**Kick-off: solar pool surface skimmer robot**

Our client, a consumer pool brand that has its products made under contract, wants a cordless robot that floats on home pools and takes leaves off the surface before they sink. Owners are tired of the hand net. Plan for 30,000 a year. Our cost, boxed, must stay under 140 euros, so look hard at anything we would tool or buy twice.

What it must do:
- Hold at least 3.5 litres of debris, or 1 kg of wet leaves when lifted out. Nothing may wash back when it stops.
- Let the owner empty it, and clear hair from the intake, without tools.
- Travel at 5 m/min or more, and get itself out of corners.
- Notice walls ahead, and not mark a liner or tiles when it touches.
- Run on a 10.8 V battery, which the brand's service benches are set up for, at 12 W.
- Run 1.5 hours without sun, and 5 hours on a sunny summer day.
- Also charge from the brand's 18 V, 2 A wall adapter (barrel plug 5.5 x 2.1 mm).

Limits:
- 650 x 560 x 250 mm at most, for the brand's carton. 5 kg at most, empty.
- IP67. Chlorinated or salt water up to 35 °C, and full sun all season.
- It gets carried, tipped and set down hard: whatever is held inside must stay put at 10 g.

The maker has a tool room, CNC milling and turning, injection and rubber presses, sheet metal and tube bending, powder coating, circuit board assembly and a test tank. Castings, springs, foam, textiles, motors and standard hardware come from regular suppliers.

Please bring a layout with the main sums, and say plainly which targets still need a test.

## Design

**A roof of solar cells, with the leaves underneath**

Five hours at 12 W is 60 Wh a day. If a summer day gives five hours of full sun and 70% of it reaches the battery, I need 17 W of panel. I take 24 W, which gives 84 Wh. At about 160 W/m² that is 0.15 m², most of a half-metre deck once bumper, rim and controls have their share. This settles how the basket comes out. A hatch in the deck of 230 x 350 mm would cost another 0.08 m², and the robot would have to grow to the carton's full size, with more plastic in every shell. So the basket slides out at the stern.

A single flat hull is the simplest float. At 4.5 kg on half a metre square it draws only 18 mm, so the leaves would have to be lifted on board, where their water adds to the load. Two hulls with a tunnel between them let the surface water run straight through a basket that hangs in it. The tunnel is 234 mm wide and its roof is 135 mm above the keels. The basket is about 224 mm wide inside, 69 mm deep and 295 mm long on average, or 4.5 litres to the brim.

Each hull is about 49 mm wide and 430 mm long below water. I aim at 4.0 kg, but the sum of the pieces comes to 4.5 kg, so I set the heights for that. At 105 mm draught the hulls displace 2 x 49 x 430 x 105 mm, or 4.4 litres, less some 0.2 for their rounded ends and edges; basket and wheels supply the rest.

**Slow, but able to turn on the spot**

A propeller with a rudder steers only while it moves, and needs an actuator of another kind. Two paddle wheels, one outside each hull, turn the robot on the spot and reverse out of corners. Each has a radius of 38.8 mm on a shaft 112 mm above the keels, so its blades dip 32 mm. At 100 rpm the tips run at 0.41 m/s. At 5 m/min (0.083 m/s) hulls and basket show the water about 0.020 m², a drag of ½ x 1000 x 0.020 x 0.083² = 0.07 N. An upright blade of 51 x 32 mm passes through the water at 0.18 m/s, as a root mean square over its depth, and gives ½ x 1000 x 1.2 x 0.0016 x 0.18² = 0.03 N. Two of these about match the drag, and the wet blades beside them add to it. I expect about 6.5 m/min, still to be tested.

At that speed a leaf is easily pushed aside, so a third wheel, 191 mm long with four blades, sweeps across the tunnel's mouth and draws the surface in. One of its blades sees 0.7 N at most, or 0.03 N m.

The cost limit says that these three wheels get identical drives, with the same brushed gearmotor, gears, shaft, seal and case. The motor gives 0.035 N m at 0.35 A. Through 22 and 66 teeth at 90% that is 0.09 N m at the wheel, and 0.25 N m at the driver's limit of 1 A. At that peak the teeth carry 0.25 / 0.033 = 7.6 N on a 7 mm face, some 3 MPa, which moulded acetal on nylon stands.

A motor in line with its wheel would save the gears. It is 56 mm long, and the bearings need another 23 mm, while the hull has 48.6 mm inside. Growing both hulls by 31 mm could be shared between overall width and tunnel, but it fattens the wetted hulls by more than half, and any leak past the seal would run into the motor. So the motor lies 44 mm above the shaft, partly over the tunnel's roof or, for the intake, over the left overhang, with 6 mm under it.

The shaft's underside is only about 4 mm above still water, so every ripple reaches it. It is 316 stainless, ground where a two-lipped seal runs. Two 696 bearings, 17 mm apart between centres, carry it in bored seats. The case's nose passes the hull through a rubber grommet, which lets the drive and the moulded wall differ a little.

**Letting leaves in, and not out**

Behind the intake wheel a hinged flap forms a weir across the basket's mouth. The stream lays it down. When the wheels stop, two steel pins below the hinge raise it, and its lip stands 16 mm above the water. A spring could do this, but the stream has only about 2.5 N mm to give, and a weight holds such a small moment better. The pins are 22 mm long and shut the flap with 0.3 to 0.5 N mm in air and up to 1.4 under water; at 18 mm they would hardly raise it in air.

The basket is a PP frame moulded over polyester mesh. It slides on four small runners. As shelves on the tunnel's walls they would be undercuts for the hull's mould, so they are separate, pushed up dovetails and cemented. A sprung latch under the stern holds the basket, and one finger frees it. The intake wheel slips off its shaft after one thumb screw is undone.

**Keeping the water out**

Hull and deck are injection moulded in ASA, with walls of 2.5 and 2.3 mm. ABS is cheaper but goes brittle in the sun, and PP shrinks too much for a seal this long and does not take solvent cement. Black ASA from a polished mould needs no paint. Both sprues stand where a hole is wanted, for the vent and for the panel's lead, and are drilled away. The intake drive's hole is drilled too, because no slide can leave the tunnel.

The joint is a ring of silicone sponge, squeezed from 4.6 to 2.8 mm. It must press harder than the 10 kPa of 1 m of water, yet not bow the deck between its 14 screws. The screws come from below, where it is wet, so each has its own O-ring.

The bumper is PP, tough and softer than tiles, and is the outermost piece all round. Its eight slots give each screw 1.15 mm either way, for shrinkage and heat.

The battery, three 18650 cells with 27.5 Wh in all, stands in the right keel, cooled by the pool and opposite the intake's drive in the left hull. A cradle and a strap hold it. Foam blocks, some 0.45 litre in each hull, are a reserve against a leak. The main board stands on the tunnel's roof under a drip cover. Each lead ends there in a plug that fits no socket of another kind, and none crosses a moving joint. The two leads to the deck have slack to lift it by 150 mm. The charge socket faces down under the right overhang, behind a plug. Infrared sensors look out through a window in each bow.

Assembly runs from the hull upwards: runners, socket and vent, sensors, the three drives built on the bench, then battery, board, strap and foam. Paddles and gasket follow, then the finished deck. Bumper, intake wheel and basket go on last, and come off without opening the shell.

**Against the memo**

- Size: met, 547 x 501 x 212 mm, within 650 x 560 x 250.
- Mass: met, 4.5 kg against 5 by the sum of the pieces, though over the 4.0 kg that I aim at.
- Debris, 3.5 litres: met on paper. The basket holds 4.5 litres to the brim, and about 3.6 of them lie below the shut flap's lip. A flap 5 mm lower would lose 5 x 224 x 295 mm, or 0.33 litre, and leave only 3.3. The filling is still to be tested, and so is whether the stream lays the flap right down.
- Debris, 1 kg: met with the basket shut, when four shelves share the load. If the full basket is let go half drawn out, it tips and puts about 15 N on a runner's shelf, some 3.5 MPa, where ASA yields at about 40. Further out the load climbs steeply, and the owner has to hold the basket. That case is open: the load on shelf and dovetail must be worked out up to where the basket comes free, and the aft runners strengthened if it is too much.
- No wash-back, speed and leaving corners: to be tested.
- Emptying without tools: met, the latch opens at 8 N. Hair at the intake: to be tested, as fingers must turn the thumb screw against its locking patch. The paddles do need a screwdriver.
- Walls, noticed and left unmarked: to be tested. There are no sensors astern, so it reverses blind.
- 12 W on 10.8 V: to be tested. Three motors at 0.35 A take 11.3 W, which leaves little for the boards. Their 3.3 V rail can draw 0.5 A, or 1.7 W, which would make 13 W. The intake needs only a third of its rated torque, but the real currents must be added up, and the wheels slowed if the total passes 12 W.
- 1.5 hours without sun: met on paper, 27.5 / 12 = 2.3 hours when new; even 18 W would leave 1.5 hours.
- 5 hours on a sunny day: to be tested, 84 / 12 = 7 hours by the sum.
- Wall adapter: met, the socket takes its plug and is rated for 24 V and 2 A. Charging at up to 12.6 V and 1.8 A takes 22.7 W plus the charger's losses, and the adapter gives 36.
- IP67, water and sun, 10 g: to be tested.
- Cost: not costed. Pieces, moulds, assembly and box must be priced against the 140 euros before tooling. One design of drive for all wheels, steering without a rudder, brushed motors and unpainted shells serve it.

The weak spot is the float line. Half a kilogram shifts it by about 10 mm. At 4.0 kg the open flap's lip would stand about 4 mm above the water, and choke the intake, so a light robot needs ballast, which has no place in the model yet and must be drawn in. The low shafts rely wholly on their seals. The runners' cement is good in shear only, and the dovetail must take any peel.

design.py (build123d, millimetres) builds the pieces and their assembly, and ends with product, the parts list, where each made piece names the folder of its shop programs. Its other words: bodies: what moves as one, the first standing still; joins: how the copies of a body hold; joints: a tree, each at 0 in the pose drawn; after: joints that move first; holds_by: the pair that keeps a setting, or hand, or load; flexible: thin and springy; stops: copies that meet at the end of a range; couples: gears, screws, belts and cables; springs: their two ends; cables: drawn only; order: each copy with the way it comes from, and how far; show: about six seconds of the product at work; comes_out: pulls right out; in_place: wound, tied or threaded where it sits; carries: the load of its use; yearly: how many are made in a year; spec: the ratings, loads, sizes and flows of such a product; drives: what moves each axis; tools: tool points with their payload. Part 1 of 3:

FILE: design.py
"""Solar pool skimmer: twin hulls, two paddle wheels, a collector reel and a sliding mesh basket. x to the right, y to the bow, keels on z = 0."""

import functools
from itertools import pairwise
from math import acos, atan2, copysign, cos, degrees, pi, radians, sin, tan
from typing import NamedTuple

from build123d import *


DRAFT = 0.7  # on bosses and ribs

# Half the plan at the bumper's widest line, from stern to bow: x, y, the bumper's upper and lower edge, the gasket's inset, and how far the deck's skirt runs down behind the bumper;
# then the rim: the shoulder's inset and its height over the panel, the same for the crest, and the panel's inset.
PLAN = [
    (0, -281, 164, 150, 15, 3.5, 12, 1, 25, 2, 29.5),
    (60, -279, 164, 150, 15, 3.5, 12, 1, 25, 2, 29.5),
    (115, -272.5, 163, 149, 14, 5, 12, 0.5, 25, 2, 29.5),
    (152, -260, 160, 146.5, 12, 8.5, 12, 0, 24.5, 2, 29.5),
    (178, -240, 153.5, 139, 11.5, 12, 12.5, -0.5, 24.5, 2, 29.5),
    (196.5, -214, 144.5, 129, 13, 13, 13, -0.5, 25, 1.5, 29.5),
    (211.5, -180, 135.5, 116.5, 15.5, 16.5, 14, -1, 25.5, 1.5, 30),
    (223.5, -135, 130.5, 102, 16.5, 21, 15, -1, 26, 1.5, 30.5),
    (234, -75, 131.5, 96.5, 16.5, 14, 15.5, -1, 26.5, 1.5, 31),
    (243, -5, 135, 96.5, 16.5, 6, 16, -1, 27, 1.5, 31.5),
    (249.5, 70, 138.5, 96.5, 16.5, 3.5, 16.5, -0.5, 27.5, 1.5, 32.5),
    (249.5, 130, 142, 97, 16.5, 3.5, 16.5, 0, 28, 2.5, 34),
    (240, 177, 147, 99, 16.5, 3.5, 16.5, 1.5, 27.5, 4.5, 35),
    (216, 214, 155, 109, 16.5, 3.5, 15.5, 3.5, 24.5, 6.5, 34.5),
    (180, 239, 161, 127, 16.5, 3.5, 13, 6, 21, 8, 33),
    (135, 253, 164, 140, 16.5, 3.5, 10, 8.5, 19, 8.5, 32),
    (70, 263, 165, 143, 16.5, 3.5, 9, 9, 21, 8.5, 35),
    (0, 266, 165, 143, 16.5, 3.5, 9, 9, 22, 8.5, 37),
]
SIDE_FOOT, SIDE_BULGE = 1.4, 0.55  # the deck's side: its inset at the bumper, and the share of its lean that is curved
SKIRT_FACE, SKIRT_BACK, SKIRT_LEAN, SKIRT_PLAY = 2.9, 4.9, 1.5, 0.6  # the insets of its two faces at the root, the outer one's draft, and the bumper's play on it

# Deck
DECK_Z, DECK_RISE = 191.2, 0.045  # the panel's face over the origin, and its slope to the bow
DECK_WALL = 2.3
PANEL_T, PANEL_GAP = 2.7, 1
BOND_T, BOND_W, BOND_RING = 1.5, 7, 38  # the silicone bead under the panel, which takes up 0.7 of heat movement at each end, and its ring round the lead
PIPS = [(x, y) for x in (-150, -75, 75, 150) for y in (-190, -115, -40, 35, 110)] + [(-150, 180), (150, 180)]  # they keep the bead's thickness
BED = -PANEL_T - BOND_T  # the panel's bed, under its face
UNDER = BED - DECK_WALL
RECESS_W, RECESS_Y, RECESS_BORDER, RECESS_DEPTH, RECESS_R = 50, (-246, -192.5), 5.8, 26, 4
BAY = [(92.5, 228.5, 0), (66, 148, 26), (0, 134, 160)]  # half the control bay: x, y, corner radius
BAY_RIDGE, BAY_BANK = 3, 57  # the ridge's top, and how far its inner bank leans from upright
BAR_AT, BAR_SIZE, LAMPS_X = 204, (124, 28, 1.6), (-40, 0, 40)
PIPE_D, PIPE_L = 2.4, 8  # the light pipes under the bar
BUTTON_Y, BUTTON_D, BUTTON_H, BUTTON_SEAT = 160, 26, 6, 190
KEY_BOARD_AT, KEY_BOARD_SIZE = (0, 175, 181.5), (92, 68)
KEY_BOARD_HOLES = [(-23, -9), (23, -9)]
# Finger recess and control bay drain into the tunnel, each by a spigot that an O-ring seals in a tower of the hull: x, y, the tower's top, the floor that it drains
DRAINS, DRAIN_D, DRAIN_SPIGOT, DRAIN_SEAT = [(0, -224, 149, -RECESS_DEPTH), (-54, 160, 184, BED)], 3, 4.5, (8.6, 2.4)
JUNCTION_AT, JUNCTION_D = (0, -10), 18
DECK_RIBS_X, DECK_RIBS_Y = (-128, -75, 75, 128), (-190, -115, 100)

# Shell seal and screws
SEAL_LAND, GROOVE_W, GROOVE_DEPTH, GASKET, GASKET_SQUEEZE = -18, 3.2, 3.8, (3, 4.6), 0.39
SHELL_SCREWS = [(side * x, y) for x, y in [(62, -234), (184, -140), (198, -50), (209, 74), (184, 180), (34, 234.5)] for side in (1, -1)] + [(0, -150), (0, 60)]
TOWER_DROP, TOWER_FLOOR = 16.5, 3.6
ORING, SPIGOT_D, SPIGOT_H = (6, 1.5), 6.2, 1.15  # each O-ring is stretched over a spigot of the deck's boss, clear of the screw
PILOT = {2.2: 1.75, 2.9: 2.3, 3.5: 2.8}  # holes for thread-forming screws
BOSS_D = 6.5
BUMPER_T, BUMPER_THIN, LUG_T, LUG_SLOT, WASHER_D = 3.2, 1.5, 2.6, (5.2, 3.6), 9  # each lug may lie 1.15 off its screw, of which the scatter of shrinkage takes 0.55 and heat 0.4
LUGS = [(209, -72, 97.8, -8), (225, 100, 97.8, 0), (72, 238, 144.2, 90), (60, -269.6, 152.2, -90)]  # on the right: x, y, underside, way to the wall

# Hull
WALL, COVE = 2.5, 1.2  # and the radius of its inside corners
ROOF, FORE_FLOOR = 135, 149
FLOOR = ROOF + WALL
TUNNEL_X, TUNNEL_DRAFT, TUNNEL_R, TUNNEL_EDGE = 117, 1, 6, 5
SIDE_X, SIDE_DRAFT, SIDE_R, SIDE_EDGE = 172.2, 3, 3.5, 11
STERN_Y, STERN_RAKE, STERN_R, HEEL_R = -259, 23.5, 600, 56
FLARE_Z, FLARE = 146, 50
KEEL_X, DEADRISE = 124, 0.0003
BOW_Y, BOW_RAKE, BOW_R, ROCKER_Y, ROCKER = 226, 2, 48, 50, 13
GUSSET = 20  # of the bumper's pillars
ARCH_R, PADDLE_ARCH_X, REEL_ARCH_X = 44, 176.5, 107.5
SENSOR_X, SENSOR_Z, SENSOR_SLOT = 142.5, 102, (58, 20)
SENSOR_BOARD_SIZE, SENSOR_HOLES, SENSOR_STAND, BAFFLE_WAIST, BAFFLE_RING = (16, 52), [(0, 3), (0, -12)], 7, 3, 7.4
SOCKET_AT, VENT_AT, PROBE_AT, DESICCANT_AT = (193, -98), (-10, 12), (-140, -39), (-60, -195)
PROBE_Z, PANEL_HOLE, RING_GROOVE = 4.5, 8.2, 0.76
COLLAR_D, COLLAR_BORE, COLLAR_H, TETHER, PEG = 21.4, 17.6, 7, 28, (4.6, 2.2)  # round the charge socket, and the peg for its plug's tether
PLUG_TAB = (13, 14, 6.5)  # wide, long, and how far off the plug's middle
RUNNER_Y, RUNNER_W, RUNNER_Z, RUNNER_T, RUNNER_R = (-154, 0), 48, (-18, 6), 3.4, 5  # its plate, with heights from the basket's floor
RUNNER_HOLE, RUNNER_HOLE_Z = 4, -11.5
SHELF, SHELF_LEAD = (32, 2.2, 9.5), 2  # long, thick, and how far it stands from the wall; its lead-in's depth
TENON_AT, TENON_PROUD, TENON_FLARE = 12, 1.6, 30  # the dovetail that carries each runner
HANGER_AT, HANGER_FOOT, HANGER_T = (89, 193), 26, 3.2
BOARD_T, COVER_DRAFT = 1.6, 3.5
BOARD_AT, BOARD_SIZE = (0, -58, 148), (130, 84)
BOARD_HOLES = [(x, y) for x in (-60, 60) for y in (-37, 37)]
# Three 18650 cells stand on edge in the right keel, where the pool cools them and they balance the collector's drive
BATTERY_AT, BATTERY_SIZE, CRADLE_H = (141, -110, 8), (19, 70, 56), 18
STRAP_SPAN, STRAP_Z, STRAP_W, STRAP_T, STRAP_DRAFT = 84, 14, 14, 2.2, 3
BATTERY_PAD, PAD_SQUEEZE = (60, 8, 3, 2), 0.9
FLOAT_Y, FLOAT_Z, FLOAT_SQUEEZE, FLOAT_RIB = (-196, -48), (71, 134), 0.25, (9, 95)  # the ribs at its ends: wide, and their top
CLIPS = [(95, 60), (-95, 60), (12, 32)]
# The plugs' mouths on the main board's edges: x, y, and the way that each faces
PLUGS = {"left motor": (-42, 42, 90), "left sensors": (-21, 42, 90), "keys": (0, 42, 90), "right sensors": (21, 42, 90), "right motor": (42, 42, 90),
         "collector motor": (-65, 3, 180), "probe": (-65, -14, 180), "charger": (65, -22, 0), "battery": (65, 2, 0), "solar": (20, -42, -90)}
KEY_PLUG_X, SENSOR_PLUG_Y, SENSOR_EYES = 36, -4.5, (19.5, 11, -20)

# Drives, whose heights run along the shaft, outward from the inner face of the hull's wall
AXLE_Z, PADDLE_Y, REEL_Y = 112, 10, 140
MODULE, PINION_TEETH, GEAR_TEETH, BACKLASH = 1, 22, 66, 0.3
CENTRES = MODULE * (PINION_TEETH + GEAR_TEETH) / 2
CASE_WALL, CASE_FRONT, CASE_BACK, MOTOR_FACE = 2, -3, -21, -23.5
CASE_R, CASE_TOP_R = 37.4, 15.6
CASE_EARS = [(-33.6, 22), (33.6, 22), (0, -39.8)]
CASE_DOWELS, DOWEL_D, DOWEL_H = [(-31.5, -24), (31.5, -24)], 3, 3  # they keep the two bearings' seats in line, each centred by three crush ribs
NOSE_D, NOSE_END, WALL_HOLE = 20, 7.5, 24
BEARING, BEARING_SEAT, END_PLAY = (6, 15, 5), 15.01, 0.3  # 696, in seats bored to H7
BEARINGS_AT = (-23, -6)
SEAL_D, SEAL_W, SEAL_FLOOR = 16, 7, 0.2  # its seat is bored to H8
JOURNAL, JOURNAL_END, TRACK_D, TRACK_LEAD = 6.008, -0.5, 5.98, (1.6, 0.6)  # the journals are ground to m5; the seal's track has a lead-in, long and deep
SHAFT_D, SHAFT_END, SHAFT_FLAT, FLAT_FROM, FLAT_RAMP = 6, 18, 2.25, 8.5, 30  # the flats run out in ramps, over which the seal's lips slide
SEAT_D, SEAT_FLAT, GEAR_AT, PINION_AT = 8, 3.2, (-16.6, -8), (-16, -8)
CLIP_GROOVE_D, CLIP_GROOVE, CLIP_T = 7.6, (-7.8, -6.9), 0.8  # for a DIN 471 circlip of 8
TAP_DEPTH, TAP_DRILL, DRILL_DEPTH, CENTRE_D = 7.5, 2.5, 10, 3.3
MOTOR_D, MOTOR_L, MOTOR_HOLES, MOTOR_SHAFT = 25, 56, 17, (4, 1.5, 12)  # 25 mm gearmotor: shaft diameter, flat, length
FOOT_X, FOOT_Y, FOOT_T, FOOT_AT = 20.5, 35.2, 3, -60

# Wheels
BLADES, PADDLE_R, BLADE_SPAN, BLADE_CORNER = 7, 38.8, (11.4, 62.5), 8
HUB_WEB, HUB_PLAY = 2.4, 0.15  # the shaft's end stands proud of the hub by its play, so that the screw clamps steel only
REEL_R, REEL_X, REEL_PIN, REEL_GUARD = 40, 95.5, (5, 20), 24

# Basket
BASKET_WALL, BASKET_X, BASKET_Z, BASKET_DRAFT = 2, 114.5, (62, 133.5), 1.1
BASKET_Y, BASKET_RAKE, BASKET_R = -257, 22.3, 58
RAMP = [(28, 62), (54, 73), (70, 73), (96, 71)]
NOSE_RAKE = 6
WINDOWS_X, WINDOW_TOP, MIDDLE_WINDOW = [(23, 56.8), (65.7, 104.4)], 110, (13.6, 86, -211)
WINDOWS_Y = [(-275, -188), (-180, -87), (-79, 14)]
GRIP_X, GRIP_Z, PAD_X, PAD_Y, PAD_Z = 42, 65, (107.5, 111.5), -244, 116.5  # the finger rib under the stern, and the pads at its corners
# The cloth's thickness, its lap on the frame, its fore end, and its laps beside and under the latch's pocket. In the hot mould, which is 1.6% larger, each edge is still caught by 2 to 6
MESH_T, MESH_LAP, MESH_END, POCKET_LAP = 0.4, 6.5, 24, (3.5, 2.5)
BASKET_HEEL = Vector(0, -237, BASKET_Z[0] + BASKET_WALL)
POCKET_X, POCKET_Y, POCKET_Z, POCKET_R, GUIDE_Z = 18.6, -236, 90, 6, 99
LATCH_X, LATCH_Y, LATCH_Z, LATCH_TRAVEL = 13, (-256.5, POCKET_Y - 0.3), (114, 134), 5
LEDGE_T, LEDGE_OUT = 3, 6.5
APRON_Y, APRON_Z, APRON_LEAN = -246, 102, 4  # the latch's lower part, behind the ledge
HOOK_Y, HOOK_TOP, HOOK_RAMP, CATCH_Y = -247.5, 138.5, 25, -249.5
SPRING_X, SPRING_Y, SPRING_Z, SPRING = 8.2, POCKET_Y - 3.8, (107, 122), (0.4, 4.5, 10, 20.5)  # wire, outside, coils, free length
SPRING_SHELF = (20.6, 2)  # wide and thick, behind the apron
LATCH_PIN_Z, LATCH_BOSS = 125, 4.8
FLAP_AT, FLAP_X, FLAP_H, FLAP_T, FLAP_SWING = (62, 91), 110.6, 30, 1.6, 80
FLAP_AHEAD, FLAP_BORE, FLAP_PIN_IN = 1.5, 3.3, 12.2  # the blade stands ahead of its hinge, so that it leans on its stop
WEIGHT, WEIGHT_ARM, WEIGHT_BOSS, SILL_T = (8, 22), 8.5, 11, 1.6  # two steel pins under the hinge

UP = (Align.CENTER, Align.CENTER, Align.MIN)
DOWN = (Align.CENTER, Align.CENTER, Align.MAX)


def slope(angle):
    return tan(radians(angle))


def deck(y, over=0.0):
    return DECK_Z + DECK_RISE * y + over


def deck_plane(over=0.0):
    return Plane((0, 0, deck(0, over)), (1, 0, 0), (0, -DECK_RISE, 1))


def tunnel_x(z):
    return TUNNEL_X + (ROOF - z) * slope(TUNNEL_DRAFT)


def side_x(z):
    return SIDE_X - (ROOF - z) * slope(SIDE_DRAFT)


def keel_z(x):
    return DEADRISE * (x * x - KEEL_X**2)


def apron_edge(y):
    return APRON_Z - (y - APRON_Y) * slope(APRON_LEAN)


def tower_top(y):
    return round(deck(y, -TOWER_DROP), 1)


class Station(NamedTuple):
    """A place on the plan, with its inward normal."""

    point: Vector
    inward: Vector
    top: float
    low: float
    seal: float
    skirt: float
    shoulder: float
    shoulder_h: float
    crest: float
    crest_h: float
    panel: float

    @property
    def widest(self):
        return self.top - 0.42 * (self.top - self.low)

    @property
    def pocket(self):
        return self.panel - PANEL_GAP

    def bevel(self, over):
        """The inset at which the rim's inner bevel stands so far over the panel's face."""
        return self.pocket - over * (self.pocket - self.crest) / self.crest_h

    def at(self, inset, z):
        return self.point + self.inward * inset + Vector(0, 0, z)

    def on_deck(self, inset, over):
        return self.at(inset, deck(self.at(inset, 0).Y, over))


ROWS = PLAN + [(-x, *rest) for x, *rest in PLAN[-2:0:-1]]
OUTLINE = Edge.make_spline([Vector(*row[:2]) for row in ROWS], periodic=True)
STATIONS = [Station(Vector(x, y), Vector(0, 0, 1).cross(OUTLINE.tangent_at(Vector(x, y))), *rest) for x, y, *rest in ROWS]
KNOTS = [sum((STATIONS[(k + 1) % len(ROWS)].point - STATIONS[k].point).length for k in range(n)) / 1000 for n in range(len(ROWS) + 1)]
ARCS = [3, 7, 10, 14, -14, -10, -7, -3]


def ring(points):
    """A smooth curve through a point at each station, in arcs for the stern, the bow, the corners and the sides."""
    points = list(points)
    curve = Edge.make_spline(points, periodic=True, parameters=KNOTS)
    return Wire([curve.trim(start, end) for start, end in pairwise([0, *(curve.param_at_point(points[k]) for k in ARCS), 1])])


def bands(profile):
    """The faces that a profile sweeps round the plan, and its first and last ring. A tuple of points is a curve through them."""
    columns, faces = list(zip(*map(profile, STATIONS))), []
    first = last = ring(columns[0])
    for column in columns[1:]:
        rings = [ring(points) for points in zip(*column)] if isinstance(column[0], tuple) else [ring(column)]
        faces += Shell.make_loft([last, *rings], ruled=len(rings) == 1).faces()
        last = rings[-1]
    return faces, first, last


def swept(profile, capped=True):
    """A solid from a profile that runs round the plan: a ring, or with its flat first and last ring filled, a dish."""
    faces, first, last = bands(profile)
    solid = Solid(Shell(faces + ([Face(first), Face(last)] if capped else [])))
    return solid.fix() if solid.volume > 0 else Solid(solid.wrapped.Reversed())


def rounded(corners, plane=Plane.XY, inset=0.0):
    """A closed outline through corners (u, v, radius), anticlockwise, moved inward by inset."""
    edges, ends = [], []
    for before, here, after in zip(corners[-1:] + corners[:-1], corners, corners[1:] + corners[:1]):
        point, radius = Vector(*here[:2]), here[2] if len(here) > 2 else 0
        come, go = (point - Vector(*before[:2])).normalized(), (Vector(*after[:2]) - point).normalized()
        half, hand = acos(come.dot(go)) / 2, 1 if come.cross(go).Z > 0 else -1
        within = (go - come).normalized()
        point += within * (hand * inset / cos(half))
        radius = radius and radius - hand * inset
        ends.append((point - come * radius * tan(half), point + go * radius * tan(half)))
        if radius:
            edges.append(Edge.make_three_point_arc(ends[-1][0], point + within * radius * (1 / cos(half) - 1), ends[-1][1]))
        edges.append(None)
    lines = iter(Edge.make_line(a[1], b[0]) for a, b in zip(ends, ends[1:] + ends[:1]))
    return plane.from_local_coords(Wire([edge or next(lines) for edge in edges]))


def prism(corners, plane, start, end, inset=0.0):
    return Solid.extrude(Face(rounded(corners, plane.offset(start), inset)), plane.z_dir * (end - start))


def post(at, root, tip, d, draft=DRAFT):
    """A boss or core pin along z, d across at its tip."""
    long, base = abs(tip - root), Plane((*at[:2], root), z_dir=(0, 0, tip - root))
    return Solid.make_cone(d / 2 + long * slope(draft), d / 2, long, base) if draft else Solid.make_cylinder(d / 2, long, base)


def rib(x, y, root, tip, draft=DRAFT, rise=0.0):
    """A rib along z that spans x and y at its tip; with rise, root and tip follow the deck's slope."""
    grow = abs(tip - root) * slope(draft)
    (x0, x1), (y0, y1) = sorted(x), sorted(y)
    outline = lambda g, z: Wire.make_polygon([(u, v, z + rise * v) for u, v in [(x0 - g, y0 - g), (x1 + g, y0 - g), (x1 + g, y1 + g), (x0 - g, y1 + g)]])
    return Solid.make_loft([outline(grow, root), outline(0, tip)], ruled=True)


def drafted(corners, root, tip, inset=0.0, draft=1.0, rise=0.0):
    """A block along z with these corners at its root; with rise, root and tip follow the deck's slope."""
    shear = lambda z: Matrix([[1, 0, 0, 0], [0, 1, 0, 0], [0, rise, 1, z], [0, 0, 0, 1]])
    if not rise:
        return Solid.extrude_taper(Face(rounded(corners, Plane.XY.offset(root), inset)), Vector(0, 0, tip - root), draft)
    return Solid.make_loft([rounded(corners, inset=inset + abs(z - root) * slope(draft)).transform_geometry(shear(z)) for z in (root, tip)], ruled=True)


def tray(corners, root, tip, radius, draft, inset=0.0, rise=0.0):
    """A drafted block with its far edge rounded."""
    block = drafted(corners, root, tip, inset, draft, rise)
    return block.fillet(radius, block.faces().sort_by(Axis.Z)[-1 if tip > root else 0].edges())


def oblong(w, h, r, at=(0, 0)):
    return [(at[0] + u * w / 2, at[1] + v * h / 2, r) for u, v in [(-1, -1), (1, -1), (1, 1), (-1, 1)]]


def about(middle, size):
    return middle - size / 2, middle + size / 2


def turned(points):
    """A body of revolution about z from (radius, z)."""
    return Solid.revolve(Face(Wire.make_polygon([(r, 0, z) for r, z in points])), 360, Axis.Z)


def d_shape(d, flat, start, end):
    """A round with a flat toward +y."""
    return Solid.make_cylinder(d / 2, end - start, Plane.XY.offset(start)).split(Plane((0, flat, 0), z_dir=(0, -1, 0)))


def two_flats(d, flat, start, end):
    return d_shape(d, flat, start, end).split(Plane((0, -flat, 0), z_dir=(0, 1, 0)))


# Where the units lie
RIGHT_DRIVE = Plane((side_x(AXLE_Z) - WALL, PADDLE_Y, AXLE_Z), (0, 1, 0), (1, 0, 0)).location
LEFT_DRIVE = Plane((WALL - side_x(AXLE_Z), PADDLE_Y, AXLE_Z), (0, -1, 0), (-1, 0, 0)).location
REEL_DRIVE = Plane((-tunnel_x(AXLE_Z) - WALL, REEL_Y, AXLE_Z), (0, 1, 0), (1, 0, 0)).location
DRIVES = [RIGHT_DRIVE, LEFT_DRIVE, REEL_DRIVE]
FOOT_HALF = FOOT_T / 2 - (MOTOR_FACE - FOOT_AT) * slope(0.6)
FEET = [(drive * Pos(side * FOOT_X, FOOT_Y - FOOT_HALF, FOOT_AT)).position for drive in DRIVES for side in (1, -1)]
SENSORS = [Plane((side * SENSOR_X, BOW_Y - (ROOF - SENSOR_Z) * slope(BOW_RAKE), SENSOR_Z), (1, 0, 0), (0, -1, slope(BOW_RAKE))).location for side in (1, -1)]
RUNNERS = [Pos(side * tunnel_x(BASKET_Z[0]), y, BASKET_Z[0]) * Rot(0, 0, side * 90) for y in RUNNER_Y for side in (1, -1)]
ALL_LUGS = [(side * x, y, z, 90 - side * (90 - way)) for x, y, z, way in LUGS for side in (1, -1)]
BOARD_SCREWS = [(BOARD_AT[0] + x, BOARD_AT[1] + y) for x, y in BOARD_HOLES]
STRAP_SCREWS = [(BATTERY_AT[0], y) for y in about(BATTERY_AT[1], STRAP_SPAN)]
KEY_SCREWS = [(KEY_BOARD_AT[0] + x, KEY_BOARD_AT[1] + y) for x, y in KEY_BOARD_HOLES]
PEG_AT = (SOCKET_AT[0], SOCKET_AT[1] - TETHER)
FLAP = Pos(0, *FLAP_AT)
BAR = Pos(0, BAR_AT, deck(BAR_AT, BED - BAR_SIZE[2])) * Rot(degrees(atan2(DECK_RISE, 1)), 0, 0)
LATCH_SLOT = oblong(2.4, LATCH_TRAVEL + 2.55, 1.05, (0, LATCH_PIN_Z - LATCH_TRAVEL / 2 - 0.25))  # longer below, so that the pocket's stop takes the finger's force
SIDE_MESH = (WINDOWS_X[0][0] - POCKET_LAP[0], WINDOWS_X[1][1] + MESH_LAP)
MESH_SPANS = [(*SIDE_MESH, WINDOW_TOP + MESH_LAP), (-SIDE_MESH[1], -SIDE_MESH[0], WINDOW_TOP + MESH_LAP), (1 - SIDE_MESH[0], SIDE_MESH[0] - 1, MIDDLE_WINDOW[1] + POCKET_LAP[1])]  # from, to, top
PAD_TOP = BATTERY_AT[2] + BATTERY_SIZE[2] + BATTERY_PAD[2] - PAD_SQUEEZE
REEL_SOCKET = REEL_DRIVE.position.X + SHAFT_END


def hull_profile(x, wall):
    """The hull seen from the side at x: raked stern, keel, rocker, bow, and the fore deck's underside."""
    keel, stern = keel_z(x), lambda z: STERN_Y + x * x / (2 * STERN_R) + (ROOF - z) * slope(STERN_RAKE)
    bow = lambda z: BOW_Y - (ROOF - z) * slope(BOW_RAKE)
    corners = [(stern(FLARE_Z) - 80 * slope(FLARE), FLARE_Z + 80), (stern(FLARE_Z), FLARE_Z), (stern(keel), keel, HEEL_R), (ROCKER_Y, keel, 500), (bow(keel + ROCKER), keel + ROCKER, BOW_R), (bow(FORE_FLOOR), FORE_FLOOR, COVE), (300, FORE_FLOOR), (300, FLARE_Z + 80)]
    return rounded(corners, Plane.YZ.offset(x), wall)


def arch(y, x0, x1, wall):
    """The room in which a wheel turns, with drafted ends and rounded corners."""
    ends = [(x0 - 0.02 * 75, ROOF - 75), (x1 + 0.02 * 75, ROOF - 75), (x1 - 0.02 * 30, ROOF + 30), (x0 + 0.02 * 30, ROOF + 30)]
    drum = (Solid.make_cylinder(ARCH_R + wall, x1 - x0 + 10, Plane((x0 - 5, y, AXLE_Z), (0, 0, -1), (1, 0, 0))) & prism(ends, Plane.XZ, -400, 400, -wall)).solid()
    return drum.fillet(COVE + wall, drum.faces().filter_by(GeomType.PLANE).edges())


@functools.cache
def hull_form(wall):
    """The twin hulls with their tunnel and wheel arches; with wall, the room inside them."""
    tunnel = [(-tunnel_x(-30), -30), (tunnel_x(-30), -30), (TUNNEL_X, ROOF, TUNNEL_R), (-TUNNEL_X, ROOF, TUNNEL_R)]
    side = prism([(side_x(-30), -30), (300, -30), (300, ROOF), (SIDE_X, ROOF, SIDE_R)], Plane.XZ, -400, 400, -wall)
    with BuildPart() as form:
        add(Solid.make_loft([hull_profile(x, wall) for x in (-262, 0, 262)]))
        add([prism(tunnel, Plane.XZ, -400, 400, -wall), side, side.mirror(Plane.YZ)], mode=Mode.SUBTRACT)
        cuts = [face for face in form.faces() if face.geom_type in (GeomType.PLANE, GeomType.CYLINDER) and face.bounding_box().max.Z < ROOF + wall + 0.1 and abs(face.normal_at().Y) < 1e-6]
        rims = [edge for edge in form.edges() if sum(edge in face.edges() for face in cuts) == 1 and abs(edge.center().X) < 261]
        inner, outer = ([edge for edge in rims if (abs(edge.center().X) < 145) == way] for way in (True, False))
        fillet(inner, TUNNEL_EDGE - wall)
        fillet(outer, SIDE_EDGE - wall)
        add([arch(PADDLE_Y, PADDLE_ARCH_X, 270, wall), arch(PADDLE_Y, -270, -PADDLE_ARCH_X, wall), arch(REEL_Y, -REEL_ARCH_X, REEL_ARCH_X, wall)], mode=Mode.SUBTRACT)
        feet = [edge for edge in form.edges(Select.NEW) if edge.bounding_box().max.Z < ROOF + wall + 0.1]
        fillet(feet, COVE + WALL - wall)
    return form.part


def hull_rim(s):
    """The hull's upright wall with the gasket's groove in its top flange."""
    half, floor = GROOVE_W / 2, SEAL_LAND - GROOVE_DEPTH
    cove = [s.on_deck(s.seal + 0.82 - COVE * (1 - cos(a)), floor - 2.2 - COVE * (1 - sin(a))) for a in (0, pi / 4, pi / 2)]
    return [s.at(s.seal + 3.4, -10), cove[0], tuple(cove[1:]), s.on_deck(s.seal - half - 1.6, floor - 2.2), s.on_deck(s.seal - half - 1.7, SEAL_LAND),
            s.on_deck(s.seal - half - 0.05, SEAL_LAND), s.on_deck(s.seal - half, floor), s.on_deck(s.seal + half, floor), s.on_deck(s.seal + half + 0.05, SEAL_LAND)]


def coves():
    """The rounds inside, where the hull's upright wall meets its floors."""
    def cove(floor, wide):
        def section(s):
            wall = s.seal + 3.4 + WALL - 2.7 * (floor + 10) / (s.on_deck(s.seal, SEAL_LAND + 2).Z + 10)
            start = s.at(wall - 0.3, floor + 2 * COVE)
            return [start, (s.at(wall + 0.45 * COVE, floor + 0.45 * COVE), s.at(wall + 2 * COVE, floor - 0.3)), s.at(wall - 0.3, floor - 0.3), start]
        return [swept(section, capped=False) & rib(x, y, floor - 2, floor + 5, 0) for x, y in wide]

    sides = [((side * (PADDLE_ARCH_X + 1), side * 260), y) for side in (1, -1) for y in [(-260, PADDLE_Y - ARCH_R + 7), (PADDLE_Y + ARCH_R - 7, 260)]]
    return cove(FLOOR, sides) + cove(FORE_FLOOR + WALL, [((-148, 148), (BOW_Y, 270))])


@functools.cache
def hull_shell():
    with BuildPart() as shell:
        add(swept(hull_rim))
        add(hull_form(0), mode=Mode.INTERSECT)
        add(hull_form(WALL) & swept(lambda s: [s.at(s.seal + 3.4 + WALL, -10), s.on_deck(s.seal + 0.7 + WALL, SEAL_LAND + 2)]), mode=Mode.SUBTRACT)
    return shell.part


def deck_profile(s):
    """From the panel's bed out of its pocket, up the bevel, over the rim's flat top and its shoulder, down the side to the skirt behind the bumper, and back underneath, with the tongue that presses the gasket."""
    edge, tip = s.top + 0.15, SEAL_LAND - GROOVE_DEPTH + (1 - GASKET_SQUEEZE) * GASKET[1]
    shoulder, crest = (Vector(inset, s.on_deck(inset, over).Z) for inset, over in [(s.shoulder, s.shoulder_h), (s.crest, s.crest_h)])
    lean, high, flat = s.shoulder - SIDE_FOOT, shoulder.Y - edge, (crest - shoulder).normalized()
    way = lambda t: Vector(lean * (1 - SIDE_BULGE + 2 * SIDE_BULGE * t), high).normalized()
    side = lambda t, wall=0.0: Vector(SIDE_FOOT + lean * t * (1 - SIDE_BULGE + SIDE_BULGE * t), edge + high * t) + Vector(way(t).Y, -way(t).X) * wall
    place = lambda point: s.at(point.X, point.Y)

    # underneath, where the side's inner face meets the top's, and where it reaches an inset
    ceiling = lambda inset: shoulder.Y + ((inset - shoulder.X) * flat.Y - DECK_WALL) / flat.X
    inner = [(k / 400, side(k / 400, DECK_WALL)) for k in range(401)]
    corner = next(point for _, point in inner if point.Y > ceiling(point.X))
    reaches = lambda inset: min(inner, key=lambda pair: abs(pair[1].X - inset))
    under = lambda inset: ceiling(inset) if inset > corner.X else reaches(inset)[1].Y
    root_t, root = reaches(min(s.seal - 2.3, corner.X - 0.6))
    foot_t, foot = reaches(SKIRT_BACK + 0.1)
    cove, face, low = max(s.seal + 2.3, corner.X + 0.6), SKIRT_FACE + s.skirt * slope(SKIRT_LEAN), edge - s.skirt
    knee = s.crest_h * 2.3 / (s.pocket - s.crest) - 2.6
    return [s.on_deck(s.pocket + 0.9, BED), (s.on_deck(s.pocket + 0.3, BED + 0.25), s.on_deck(s.pocket + 0.06, BED + 0.9)), s.on_deck(s.pocket, 0), place(crest), place(shoulder), tuple(place(side(k / 3)) for k in (2, 1, 0)),
            s.at(SKIRT_FACE, edge), s.at(face, low + 1), s.at(face + 0.3, low), s.at(SKIRT_BACK - s.skirt * slope(0.6), low), place(foot), (place(side((foot_t + root_t) / 2, DECK_WALL)), place(root)),
            s.at(s.seal - 1.1, min(under(s.seal - 1.1), root.Y + (s.seal - 1.1 - root.X) / 2)), s.on_deck(s.seal - 0.75, tip), s.on_deck(s.seal + 0.75, tip), s.at(s.seal + 1.1, under(s.seal + 1.1) - 0.8),
            s.at(cove, ceiling(cove)), s.at(s.crest - 0.5, ceiling(s.crest - 0.5)), s.on_deck(s.pocket - 2.3, knee), s.on_deck(s.pocket - 2.2, UNDER + 1.5), s.on_deck(s.pocket - 0.7, UNDER)]


def bumper_profile(s):
    """Its lip is narrow along the sides, where the paddles pass, and closes up to the hull at bow and stern. Round the stern's corners it is a thin band on the deck's skirt."""
    tuck, start, step = 0.13 * (s.top - s.low), s.at(1, s.top), s.top - s.skirt - 0.3
    thick = min(BUMPER_T, max(BUMPER_THIN, step - s.low - 1))
    rebate, play = SKIRT_FACE - SKIRT_PLAY, SKIRT_FACE - SKIRT_PLAY + s.skirt * slope(SKIRT_LEAN)
    foot = 0.8 * tuck + thick + 0.3
    back = max(play + 0.4, min(BUMPER_T + 0.2, foot - 0.2))
    lip = min(foot + max(0.7, (190 - abs(s.point.X)) / 12), s.seal - 1, 14)
    return [start, s.at(0, s.widest), (s.at(0.33 * tuck, (s.widest + s.low) / 2), s.at(tuck, s.low)), s.at(lip - 0.1, s.low), s.at(lip, s.low + thick), s.at(foot, s.low + thick),
            (s.at(0.7 * back + 0.3 * foot, (step + s.low + thick) / 2), s.at(back, step)), s.at(play, step), s.at(rebate, s.top), start]


def tenons(play=0.0):
    """The two ribs of a runner's dovetail, in the runner's place: y out of the tunnel's wall, z up. They widen toward the roof, for draft."""
    low, top, flare = RUNNER_Z[0] - play, ROOF - 1.2 - BASKET_Z[0], slope(TENON_FLARE)

    def section(z, side):
        wall, inner, outer = z * slope(TUNNEL_DRAFT), TENON_AT - play - (z - low) * slope(0.6), TENON_AT + 1.5 + play + (z - low) * slope(1.3)
        return Wire.make_polygon([(side * x, wall + y, z) for x, y in [(inner, -0.8), (outer - 0.8 * flare, -0.8), (outer + (TENON_PROUD + play) * flare, TENON_PROUD + play), (inner, TENON_PROUD + play)]])

    return [Solid.make_loft([section(low, side), section(top, side)], ruled=True) for side in (1, -1)]


def runner_stop():
    """The rib against whose end a runner is pushed up."""
    section = lambda z, half: Wire.make_polygon([(x, z * slope(TUNNEL_DRAFT) + y, z) for x, y in [(-half, -0.8), (half, -0.8), (half, TENON_PROUD), (-half, TENON_PROUD)]])
    return Solid.make_loft([section(RUNNER_Z[1], 0.8), section(ROOF - 1.2 - BASKET_Z[0], 1.5)], ruled=True)


def cradle():
    """Two notched ribs on the right keel, in which the battery stands."""
    (x, y, z), half = BATTERY_AT, BATTERY_SIZE[0] / 2 + 0.15
    return [(rib(about(x, 2 * half + 14), about(at, 1.4), 0, z + CRADLE_H) - rib(about(x, 2 * half), about(at, 6), z + CRADLE_H + 1, z)) & hull_form(WALL / 2) for at in about(y, 44)]


def float_ribs():
    """On each tunnel wall two ribs, between which the float is wedged."""
    (wide, top), wall = FLOAT_RIB, tunnel_x(FLOAT_RIB[1]) + WALL
    within = FLOAT_SQUEEZE + (FLOAT_Z[1] - top) * slope(0.55)
    ends = [(y - way * within, y + way * (1 - within)) for y, way in zip(FLOAT_Y, (-1, 1))]
    return [rib((side * (wall - 1), side * (wall + wide)), y, 0, top, 0.55) & hull_form(WALL / 2) for y in ends for side in (1, -1)]


def tower(at, floor, top, d):
    """A boss with a round at its root, d across at its top."""
    foot = d / 2 + (top - floor) * slope(DRAFT)
    profile = [(0, floor - 1.5), (foot + 1.5 * COVE, floor - 1.5), (foot + 1.5 * COVE, floor - 0.2), (foot, floor + 0.3, COVE), (d / 2, top), (0, top)]
    return Solid.revolve(Face(rounded(profile, Plane.XZ)), 360, Axis.Z).translate((*at, 0))


def make_hull(drilled=True):
    floor_at = lambda at: FORE_FLOOR if at[1] > BOW_Y else ROOF
    lugs = [((x, y), z + LUG_T) for x, y, z, _ in ALL_LUGS]
    seats = [(tuple(at), ROOF, at.Z) for at in FEET] + [(at, ROOF, BOARD_AT[2]) for at in BOARD_SCREWS] + [(at, keel_z(at[0]) + 0.4, STRAP_Z) for at in STRAP_SCREWS]
    stop = RAMP[-1][0] - NOSE_RAKE + 0.9

    # towers for the deck's screws, open below, each with a flat top for its O-ring
    towers = [tower(at, floor_at(at) + WALL, tower_top(at[1]), 12) for at in SHELL_SCREWS]
    well = lambda floor, top: turned([(0, floor - 1), (4.3, floor - 1), (3.7, top - TOWER_FLOOR), (1.9, top - TOWER_FLOOR), (1.9, top + 1), (0, top + 1)])
    wells = [well(floor_at(at), tower_top(at[1])).translate((*at, 0)) for at in SHELL_SCREWS]
    # towers for the deck's drains, with a seat and lead-in for the O-ring; the fore one stands on the collector's arch
    seat, deep = DRAIN_SEAT[0] / 2, DRAIN_SEAT[1]
    towers += [tower((x, y), FLOOR, top, 12.6) - arch(REEL_Y, -REEL_ARCH_X, REEL_ARCH_X, 1) for x, y, top, _ in DRAINS]
    wells += [turned([(0, ROOF - 1), (4.5, ROOF - 1), (3.9, top - deep - 1.8), (3.4, top - deep - 1.8), (3.4, top - deep), (seat, top - deep), (seat, top - 0.6), (seat + 0.55, top + 0.4), (0, top + 0.4)]).translate((x, y, 0)) for x, y, top, _ in DRAINS]
    # pillars and ears that carry the bumper, and bosses for the drives, the main board, the battery's strap and the hanger's insert
    bosses = [post(at, deck(at[1], SEAL_LAND - 0.4) if at[1] < STERN_Y else floor_at(at) + (1 if z < ROOF else 8.5), z, BOSS_D) for at, z in lugs]
    bosses += [post(at, under + 1.5, z, BOSS_D) for at, under, z in seats] + [post(HANGER_AT, ROOF + 1, ROOF + 10, 9.5)]
    pilots = [post(at, z - 1, z + 8.8, PILOT[2.9] - 0.1, 0.5) for at, z in lugs] + [post(at, FLOOR + 1, z + 10.8, 3) for at, z in lugs if z < ROOF]
    pilots += [post(at, z + 1, under + WALL - 0.3, PILOT[2.9] - 0.1, 0.5) for at, under, z in seats] + [post(HANGER_AT, ROOF - 1, ROOF + 7.5, 5, 0)]
    web = lambda x, y, z, long, half: Wire.make_polygon([(x - copysign(u, x), y + v, z) for u, v in [(0, -half), (long, -half), (long, half), (0, half)]])
    bosses += [Solid.make_loft([web(*at, ROOF + 1, GUSSET, 1.15), web(*at, z + 1, 4.2, 0.75)], ruled=True) for at, z in lugs if z < ROOF]
    # under the roof: the hanger's guides, the basket's stops, and the ribs that carry the runners
    ribs = [rib((HANGER_AT[0] - 6, HANGER_AT[0] + 8), about(y, 1.6), ROOF + 0.5, ROOF - 2) for y in about(HANGER_AT[1], HANGER_FOOT + 2.2)]
    ribs += [rib((side * 111.5, side * (TUNNEL_X + 0.8)), (stop, stop + 2.8), ROOF + 0.4, ROOF - 10) for side in (1, -1)]
    ribs += [place * part for place in RUNNERS for part in (*tenons(), runner_stop())]
    # on the floor: the battery's cradle, the floats' ribs, the forks that grip the leads and the probe's well; under it the socket's collar and the tether's peg
    ribs += cradle() + float_ribs()
    ribs += [rib(about(x + shift, 3), about(y, 1.5), FLOOR - 1, FLOOR + 9) for x, y in CLIPS for shift in (-2.9, 2.9)]
    bosses += [post(PROBE_AT, PROBE_Z - 2, PROBE_Z + 11, 7.4), post(SOCKET_AT, ROOF + 1, ROOF - COLLAR_H, COLLAR_D)]
    bosses += [post(PEG_AT, ROOF + 1, ROOF - COLLAR_H, BOSS_D), post(PEG_AT, ROOF - 1, ROOF - COLLAR_H - PEG[1], PEG[0])]
    pilots += [post(PEG_AT, ROOF - COLLAR_H - PEG[1] - 1, ROOF + 0.9, PILOT[2.9] - 0.1, 0.5)]
    holes = [post(PROBE_AT, PROBE_Z + 12, PROBE_Z, 4.1), post(SOCKET_AT, ROOF - COLLAR_H - 1, ROOF, COLLAR_BORE), *[post(at, ROOF - 1, FLOOR + 1, PANEL_HOLE, 0) for at in (SOCKET_AT, VENT_AT)[: 1 + drilled]]]
    # the latch's notch and the pocket behind its catch
    bosses += [rib((-21, 21), (STERN_Y - 0.5, CATCH_Y - 1.5), FLOOR - 0.5, FLOOR + 2), rib(about(0, 33.4), (CATCH_Y - 2.3, LATCH_Y[1] + 2.8), FLOOR - 0.7, HOOK_TOP + 3.3)]
    holes += [rib((-19, 19), (STERN_Y - 5, CATCH_Y - 3.2), ROOF - 1, ROOF + 2), rib(about(0, 29), (CATCH_Y, LATCH_Y[1] + 0.5), ROOF - 1, HOOK_TOP + 1)]
    # openings for the sensor windows and the drives; the collector's is drilled, as no slide leaves the tunnel
    holes += [prism(oblong(*SENSOR_SLOT[::-1], 9.9, (side * SENSOR_X, SENSOR_Z)), Plane.XZ, -BOW_Y - 2, -BOW_Y + 8) for side in (1, -1)]
    holes += [drive * Solid.make_cylinder(WALL_HOLE / 2, WALL + 3, Plane.XY.offset(-1.5)) for drive in DRIVES[: 2 + drilled]]
    with BuildPart() as hull:
        add(hull_shell())
        add(towers + bosses + ribs + coves(), clean=False)
        add(wells + pilots + holes, clean=False, mode=Mode.SUBTRACT)
    return hull.part


def recess_outline(aft=RECESS_Y[0], corner=8):
    half = RECESS_W / 2
    return [(-half, aft, corner), (half, aft, corner), (half, RECESS_Y[1], half - 1), (-half, RECESS_Y[1], half - 1)]


def bay_outline(fore):
    (x0, y0, _), (x1, y1, r1), middle = BAY
    x = x1 + (x0 - x1) * (fore - y1) / (y0 - y1)
    return [(-x, fore), (-x1, y1, r1), middle, (x1, y1, r1), (x, fore)]


def bay_ramp():
    """In the control bay the rim's bevel runs on down to the floor."""
    section = lambda s: [s.on_deck(inset, over) for inset, over in [(s.pocket, 0), (s.bevel(BED - 0.5), BED - 0.5), (s.pocket - 0.8, BED - 0.5), (s.pocket, 0)]]
    return swept(section, capped=False) & drafted(bay_outline(250), deck(0, BED - 1), deck(0, 3), BAY_RIDGE / 2, rise=DECK_RISE)


def bay_bank(top, inset, fore):
    """A ridge round the control bay, with a bank that falls to the bay's floor."""
    on = functools.partial(deck, 0)
    return drafted(bay_outline(fore), on(top - 4.9), on(top), inset, rise=DECK_RISE) - drafted(bay_outline(fore + 20), on(top + 0.5), on(top - 5.4), BAY_RIDGE - 0.5 * slope(BAY_BANK) + inset / 6, BAY_BANK, DECK_RISE)


def bevel_groove():
    """What lies more than a wall under the bevel in the control bay."""
    section = lambda s: [s.on_deck(inset, over) for inset, over in [(s.pocket - 3, -2.9), (s.pocket, -2.9), (s.bevel(-4.6), -7.5), (s.pocket - 3, -7.5), (s.pocket - 3, -2.9)]]
    return swept(section, capped=False) & rib(about(0, 2 * BAY[0][0] - 24), (BAR_AT, 250), DECK_Z, DECK_Z + 15)


def deck_boss(at, low, d):
    """A boss under the panel's bed or, at the bow, under the bevel."""
    if at[1] < BAY[0][1]:
        return post(at, deck(at[1], UNDER + 1), low, d)
    bow = STATIONS[len(PLAN) - 1]
    foot, crest = bow.on_deck(bow.pocket, -1.5), bow.on_deck(bow.crest, bow.crest_h - 1.5)
    return post(at, crest.Z, low, d).split(Plane(foot, (1, 0, 0), (crest - foot).cross(Vector(1, 0, 0))))


def drain_spout(x, y, top, floor):
    root, r, tip = deck(y, floor - 1.2), SPIGOT_D / 2, top - DRAIN_SPIGOT
    return turned([(0, root), (r + 1.1, root), (r + 0.95, top + 0.3), (r, top + 0.3), (r, tip + 0.8), (r - 0.4, tip), (0, tip)]).translate((x, y, 0))

def make_deck(drilled=True):
    on, fore, (long, wide, thick) = functools.partial(deck, 0), BAY[0][1], BAR_SIZE
    bar = oblong(long, wide, wide / 2 - 0.5, (0, BAR_AT))
    # pips on the panel's bed; under it ribs, and bosses for the shell's screws and the key board
    ribs = [rib(about(x, 3), about(y, 3), on(BED - 0.5), on(-PANEL_T), rise=DECK_RISE) for x, y in PIPS]
    ribs += [rib(about(x, 1.2), (-212, 128), on(UNDER + 1), on(UNDER - 6), rise=DECK_RISE) for x in DECK_RIBS_X]
    ribs += [rib((-168, 168), about(y, 1.2), on(UNDER + 0.8), on(UNDER - 5.5), rise=DECK_RISE) for y in DECK_RIBS_Y if y > RECESS_Y[1] + 8]
    screws = [(at, tower_top(at[1]), SPIGOT_H, SPIGOT_D + 2 * ORING[1], PILOT[3.5]) for at in SHELL_SCREWS] + [(at, KEY_BOARD_AT[2] + BOARD_T, 0, BOSS_D, PILOT[2.9]) for at in KEY_SCREWS]
    bosses = [deck_boss(at, z + spigot, d) for at, z, spigot, d, _ in screws] + [post(at, z + spigot + 1, z, SPIGOT_D, 0) for at, z, spigot, *_ in screws if spigot]
    pilots = [post(at, z - 1, deck(at[1], -0.5 if at[1] > fore else UNDER + 0.6), pilot - 0.1, 0.5) for at, z, *_, pilot in screws]
    # the light bar's pocket, the button's seat, the drains, and the finger recess
    bar_bed = drafted(bar, on(UNDER + 0.5), on(UNDER - thick), -3, 30, DECK_RISE)
    holes = [drafted(bar, on(BED + 0.2), on(BED - thick), -0.3, 2, DECK_RISE)] + [post((x, BAR_AT), DECK_Z + 10, DECK_Z - 2, 4.8) for x in LAMPS_X]
    seats = [deck_boss((0, BUTTON_Y), BUTTON_SEAT, BUTTON_D + 5)] + [drain_spout(*drain) for drain in DRAINS]
    bores = [post((0, BUTTON_Y), DECK_Z + 12, BUTTON_SEAT - 1, BUTTON_D + 0.3)] + [post((x, y), top - DRAIN_SPIGOT - 1, deck(y, floor + 2), DRAIN_D, 0.5) for x, y, top, floor in DRAINS]
    if drilled:  # the hole for the panel's lead takes the sprue away
        holes.append(post(JUNCTION_AT, DECK_Z, DECK_Z - 15, JUNCTION_D + 1, 0))
    cup = tray(recess_outline(), on(BED - 0.6), on(-RECESS_DEPTH - 2), RECESS_R + 2, 2, -2, DECK_RISE)
    cup_root = drafted(recess_outline(), on(UNDER + 0.3), on(UNDER - 1.7), -3.5, 42, DECK_RISE)
    border = drafted(recess_outline(RECESS_Y[0] - 1.6, 0), on(BED - 1), on(-0.3), -RECESS_BORDER, rise=DECK_RISE)
    recess = [tray(recess_outline(), on(-2.8), on(-RECESS_DEPTH), RECESS_R, 2, 0, DECK_RISE), drafted(recess_outline(), on(0.2), on(-2.8), -3, 45, DECK_RISE)]
    with BuildPart() as cover:
        add(swept(deck_profile), clean=False)
        add([*ribs, bar_bed, cup, cup_root], clean=False)
        add(holes, clean=False, mode=Mode.SUBTRACT)
        add([border, bay_bank(-0.3, 0, fore), bay_ramp()], clean=False)
        add([*recess, bay_bank(-3.2, 2.1, fore - 5), bevel_groove()], clean=False, mode=Mode.SUBTRACT)
        # the shell screws' holes are wet, so each boss keeps its full wall, the bow's two also where they stand in the groove under the bevel
        add(bosses + seats, clean=False)
        add(pilots + bores, clean=False, mode=Mode.SUBTRACT)
    return cover.part


def bumper_lugs():
    lug = lambda reach, z: prism([(-5.5, -7, 3), (reach, -7), (reach, 7), (-5.5, 7, 3)], Plane.XY, z, z + LUG_T)
    return [Pos(x, y) * Rot(0, 0, way) * lug(7 if y < STERN_Y else 19, z) for x, y, z, way in ALL_LUGS]


def lug_holes():
    """Slots that point to the ring's middle and so keep it centred, each with room for its washer, which at the stern is sunk into the lip."""
    hole = lambda z: prism(oblong(*LUG_SLOT, 1.7), Plane.XY, z, z + LUG_T).fuse(post((0, 0), z - 4, z, WASHER_D + 2.3))
    return [Pos(x, y) * Rot(0, 0, degrees(atan2(y, x))) * hole(z) for x, y, z, _ in ALL_LUGS]


def make_bumper():
    with BuildPart() as bumper:
        add(swept(bumper_profile, capped=False))
        add(bumper_lugs())
        add(lug_holes(), mode=Mode.SUBTRACT)
    return bumper.part


def panel_plate(thick, inset=0.0):
    """The panel's outline, notched for the finger recess and the control bay."""
    notches = [prism(recess_outline(-270, 0), Plane.XY, -1, 4, -RECESS_BORDER - PANEL_GAP - inset), prism(bay_outline(260), Plane.XY, -1, 4, -PANEL_GAP - inset)]
    return Solid.extrude(Face(ring(s.at(s.panel + inset, 0) for s in STATIONS)), (0, 0, thick)) - notches


def make_solar_panel():
    """Cells under ETFE on a backing sheet, with a potted block for the lead. It lies on the deck's plane."""
    with BuildPart() as panel:
        add(panel_plate(PANEL_T))
        with Locations(JUNCTION_AT):
            Cylinder(JUNCTION_D / 2, 9, align=DOWN)
    return panel.part


def make_panel_bond():
    """One bead round the panel's edge and one down its middle, with a ring that seals the lead's hole a second time."""
    with BuildPart() as bead:
        add(panel_plate(BOND_T, 0.5))
        add(panel_plate(BOND_T, 0.5 + BOND_W) - [rib(about(0, BOND_W), (-300, 300), -1, 4, 0), post(JUNCTION_AT, -1, 4, BOND_RING, 0)], mode=Mode.SUBTRACT)
        add(post(JUNCTION_AT, -1, 4, JUNCTION_D, 0), mode=Mode.SUBTRACT)
    return bead.part


def make_gasket():
    """So soft and tall that it stays squeezed as the shells give between their screws and the rim."""
    with BuildPart() as gasket:
        add(swept(lambda s: [s.at(s.seal + u * GASKET[0] / 2, v * GASKET[1]) for u, v in [(-1, 0), (1, 0), (1, 1), (-1, 1), (-1, 0)]], capped=False))
    return gasket.part


def make_light_bar():
    """It is bonded into its pocket, flush with the bay's floor."""
    long, wide, thick = BAR_SIZE
    with BuildPart() as bar:
        with BuildSketch():
            RectangleRounded(long, wide, wide / 2 - 0.5)
        extrude(amount=thick, taper=2)
        add([post((x, 0), 0, -PIPE_L, PIPE_D) for x in LAMPS_X])
    return bar.part


def make_button():
    """A cap on a web, whose skirt and sealing bead are squeezed by 15% between the deck and the key board."""
    r, skirt, bead, top = BUTTON_D / 2, KEY_BOARD_AT[2] + BOARD_T - BUTTON_SEAT - 0.8, 0.4, BUTTON_H
    with BuildPart() as button:
        with BuildSketch(Plane.XZ):
            Polygon((0, -1.45), (2, -1.45), (2.3, top - 2), (r - 2, top - 2), (r - 1.8, -1), (r + 1.2, -1), (r + 1.3, skirt), (r + 3, skirt), (r + 3, 0),
                    (r + 2.3, 0), (r + 2, bead), (r + 1.5, bead), (r + 1.2, 0), (r - 0.2, 0), (r - 0.3, top - 0.8), (r - 1.3, top), (0, top), align=None)
        revolve(axis=Axis.Z)
    return button.part


def make_socket_plug():
    """A thin cup that seals in the socket's collar on one bead and comes out with some 6 N, with a tab to peel it and a tether whose eye lies round a peg."""
    bore, rim, back = COLLAR_BORE / 2, COLLAR_D / 2, -COLLAR_H - 2
    inner, outer, bead = bore - 1.5, bore - 0.2, bore + 0.45
    with BuildPart() as plug:
        with BuildSketch(Plane.XZ):
            Polygon((0, -COLLAR_H), (inner, -COLLAR_H), (inner, -1), (outer - 0.2, -1), (bead, -2.6), (bead, -3), (outer, -3.8), (outer, -COLLAR_H), (rim, -COLLAR_H), (rim, back), (0, back), align=None)
        revolve(axis=Axis.Z)
        with BuildSketch(Plane.XY.offset(back)):
            Rectangle(5, TETHER, align=(Align.CENTER, Align.MAX))
            with Locations((0, -TETHER)):
                Circle(WASHER_D / 2 + 0.5)
                Circle(PEG[0] / 2 - 0.1, mode=Mode.SUBTRACT)
        extrude(amount=2)
        wide, long, at = PLUG_TAB
        add([rib(about(0, wide), about(at, 2), back + 1, back - long), Solid.make_cylinder(1.5, wide + 0.6, Plane((-wide / 2 - 0.3, at, back - long), z_dir=(1, 0, 0)))])
    return plug.part


def make_sensor_window():
    """Its flange lies on the hull's bow; +z points into the hull."""
    tall, wide = SENSOR_SLOT
    with BuildPart() as window:
        with BuildSketch():
            SlotOverall(tall + 5, wide + 5, rotation=90)
        extrude(amount=-1.8, taper=2)
        with BuildSketch():
            SlotOverall(tall - 0.5, wide - 0.5, rotation=90)
            SlotOverall(tall - 3.3, wide - 3.3, rotation=90, mode=Mode.SUBTRACT)
        extrude(amount=3)
        add([post(at, 0, SENSOR_STAND, 4.6) for at in SENSOR_HOLES])
        add([post(at, SENSOR_STAND + 1, 0.5, PILOT[2.2], 0.5) for at in SENSOR_HOLES], mode=Mode.SUBTRACT)
    return window.part


def make_sensor_baffle():
    """A black wall between emitters and detectors, on two rings round the window's posts."""
    long, high = SENSOR_BOARD_SIZE[1] - 2, SENSOR_STAND - 0.2
    with BuildPart() as baffle:
        with BuildSketch(Plane.XY.offset(BAFFLE_WAIST)) as waist:
            Rectangle(1.3, long)
            with Locations(*SENSOR_HOLES):
                Circle(BAFFLE_RING / 2)
                Circle(2.5, mode=Mode.SUBTRACT)
        extrude(amount=high - BAFFLE_WAIST, taper=DRAFT)
        extrude(waist.sketch, amount=-BAFFLE_WAIST, taper=DRAFT)
        add(rib((-2, 2), about(SENSOR_PLUG_Y, 3), high + 1, high - 2), mode=Mode.SUBTRACT)
    return baffle.part


def make_runner():
    """A plate that goes up the hull's dovetail and guides the basket's side, with a thin shelf on which the basket slides, z = 0. Both have a lead-in at each end."""
    (long, thick, out), (low, top), half = SHELF, RUNNER_Z, RUNNER_W / 2
    end, knee, front = long / 2, long / 2 - SHELF_LEAD / slope(30), Plane.XZ.offset(-RUNNER_T)
    outline = [(-half, low, RUNNER_R), (half, low, RUNNER_R), (half, top, 2), (-half, top, 2)]
    shelf = [(-end, -SHELF_LEAD - 1.8, 0.5), (0.6 - knee, -thick, 3), (knee - 0.6, -thick, 3), (end, -SHELF_LEAD - 1.8, 0.5), (end, -SHELF_LEAD, 0.5), (knee, 0, 4), (-knee, 0, 4), (-end, -SHELF_LEAD, 0.5)]
    with BuildPart() as runner:
        extrude(Face(rounded(outline, Plane.XZ.offset(1))), RUNNER_T + 1, (0, 1, 0), taper=1)
        chamfer(runner.faces().sort_by(Axis.Y)[-1].edges(), 1)
        add(Solid.make_loft([rounded(shelf, front), rounded(shelf, Plane.XZ.offset(-out), (out - RUNNER_T) * slope(0.6))], ruled=True))
        fillet(runner.faces().filter_by(front).sort_by(SortBy.AREA)[-2].inner_wires()[0].edges(), 1.2)
        split(bisect_by=Plane((0, 0, 0), z_dir=(0, 1, -slope(TUNNEL_DRAFT))))
        add(tenons(0.1), mode=Mode.SUBTRACT)
        add(Solid.make_cylinder(RUNNER_HOLE / 2, RUNNER_T + 2, Plane((0, -1, RUNNER_HOLE_Z), z_dir=(0, 1, 0))), mode=Mode.SUBTRACT)  # the cement is dosed through it
    return runner.part


def make_float():
    """It is wedged between the hull's walls and two ribs. The right one shades the battery from the hot deck, and pulls out to reach it."""
    (y0, y1), (z0, z1), wall = FLOAT_Y, FLOAT_Z, WALL - FLOAT_SQUEEZE
    middle = (tunnel_x(z1) + side_x(z1)) / 2
    section = lambda z, half: rounded([(x - middle, y, 5) for x, y in [(tunnel_x(z) + wall, -half), (side_x(z) - wall, -half), (side_x(z) - wall, half), (tunnel_x(z) + wall, half)]], Plane.XY.offset(z))
    with BuildPart() as block:
        add(Solid.make_loft([section(z0, (y1 - y0) / 2 - (z1 - z0) * slope(0.55)), section(z1, (y1 - y0) / 2)], ruled=True))
    return block.part


def case_outline(inset=0.0):
    with BuildSketch() as outline:
        lean = (CASE_R - CASE_TOP_R) / CENTRES
        touch = lambda r, y, side: (side * (r - inset) * (1 - lean**2) ** 0.5, y + (r - inset) * lean)
        with BuildLine():
            ThreePointArc(touch(CASE_R, 0, -1), (0, inset - CASE_R), touch(CASE_R, 0, 1))
            Line(touch(CASE_R, 0, 1), touch(CASE_TOP_R, CENTRES, 1))
            ThreePointArc(touch(CASE_TOP_R, CENTRES, 1), (0, CENTRES + CASE_TOP_R - inset), touch(CASE_TOP_R, CENTRES, -1))
            Line(touch(CASE_TOP_R, CENTRES, -1), touch(CASE_R, 0, -1))
        make_face()
    return outline.sketch


def make_gear_case(stock=0.0):
    """stock: what the mould leaves in the seats for boring."""
    seat, outer = BEARINGS_AT[1], BEARING_SEAT / 2
    with BuildPart() as case:
        extrude(Pos(0, 0, CASE_BACK) * case_outline(), CASE_FRONT - CASE_BACK, (0, 0, 1), taper=DRAFT)
        fillet(case.faces().sort_by(Axis.Z)[-1].edges(), 1.5 * CASE_WALL)
        add([post(at, CASE_BACK, CASE_BACK + 9, BOSS_D) for at in CASE_EARS] + [post(at, CASE_BACK, CASE_BACK + DOWEL_H + 2.5, BOSS_D) for at in CASE_DOWELS])
        extrude(Pos(0, 0, CASE_BACK) * case_outline(CASE_WALL), CASE_FRONT - CASE_BACK - CASE_WALL, (0, 0, 1), taper=DRAFT, mode=Mode.SUBTRACT)
        fillet(case.faces().filter_by(Plane.XY).sort_by(Axis.Z)[-2].edges(), CASE_WALL / 2)
        add([post(at, CASE_BACK - 1, CASE_BACK + 10, PILOT[2.9] - 0.1, 0.5) for at in CASE_EARS] + [post(at, CASE_BACK - 1, CASE_BACK + DOWEL_H + 0.5, DOWEL_D, 0) for at in CASE_DOWELS], mode=Mode.SUBTRACT)
        # the nose: a seat for the bearing inside, and one for the lip seal outside
        add(turned([(0, seat - 0.3), (9.5, seat - 0.3), (9.5, CASE_FRONT - 1), (NOSE_D / 2 + 0.1, CASE_FRONT - 1), (NOSE_D / 2, NOSE_END - 1), (NOSE_D / 2 - 0.6, NOSE_END), (0, NOSE_END)]))
        add(turned([(0, seat - 0.3), (outer + 0.5, seat - 0.3), (outer - stock, seat + 0.2 + stock), (outer - stock, seat + BEARING[2]), (6, seat + BEARING[2]), (6, SEAL_FLOOR),
                    (SEAL_D / 2 - stock, SEAL_FLOOR), (SEAL_D / 2 - stock, NOSE_END - 0.9 - 3 * stock), (SEAL_D / 2 + 0.3, NOSE_END), (0, NOSE_END)]), mode=Mode.SUBTRACT)
    return case.part
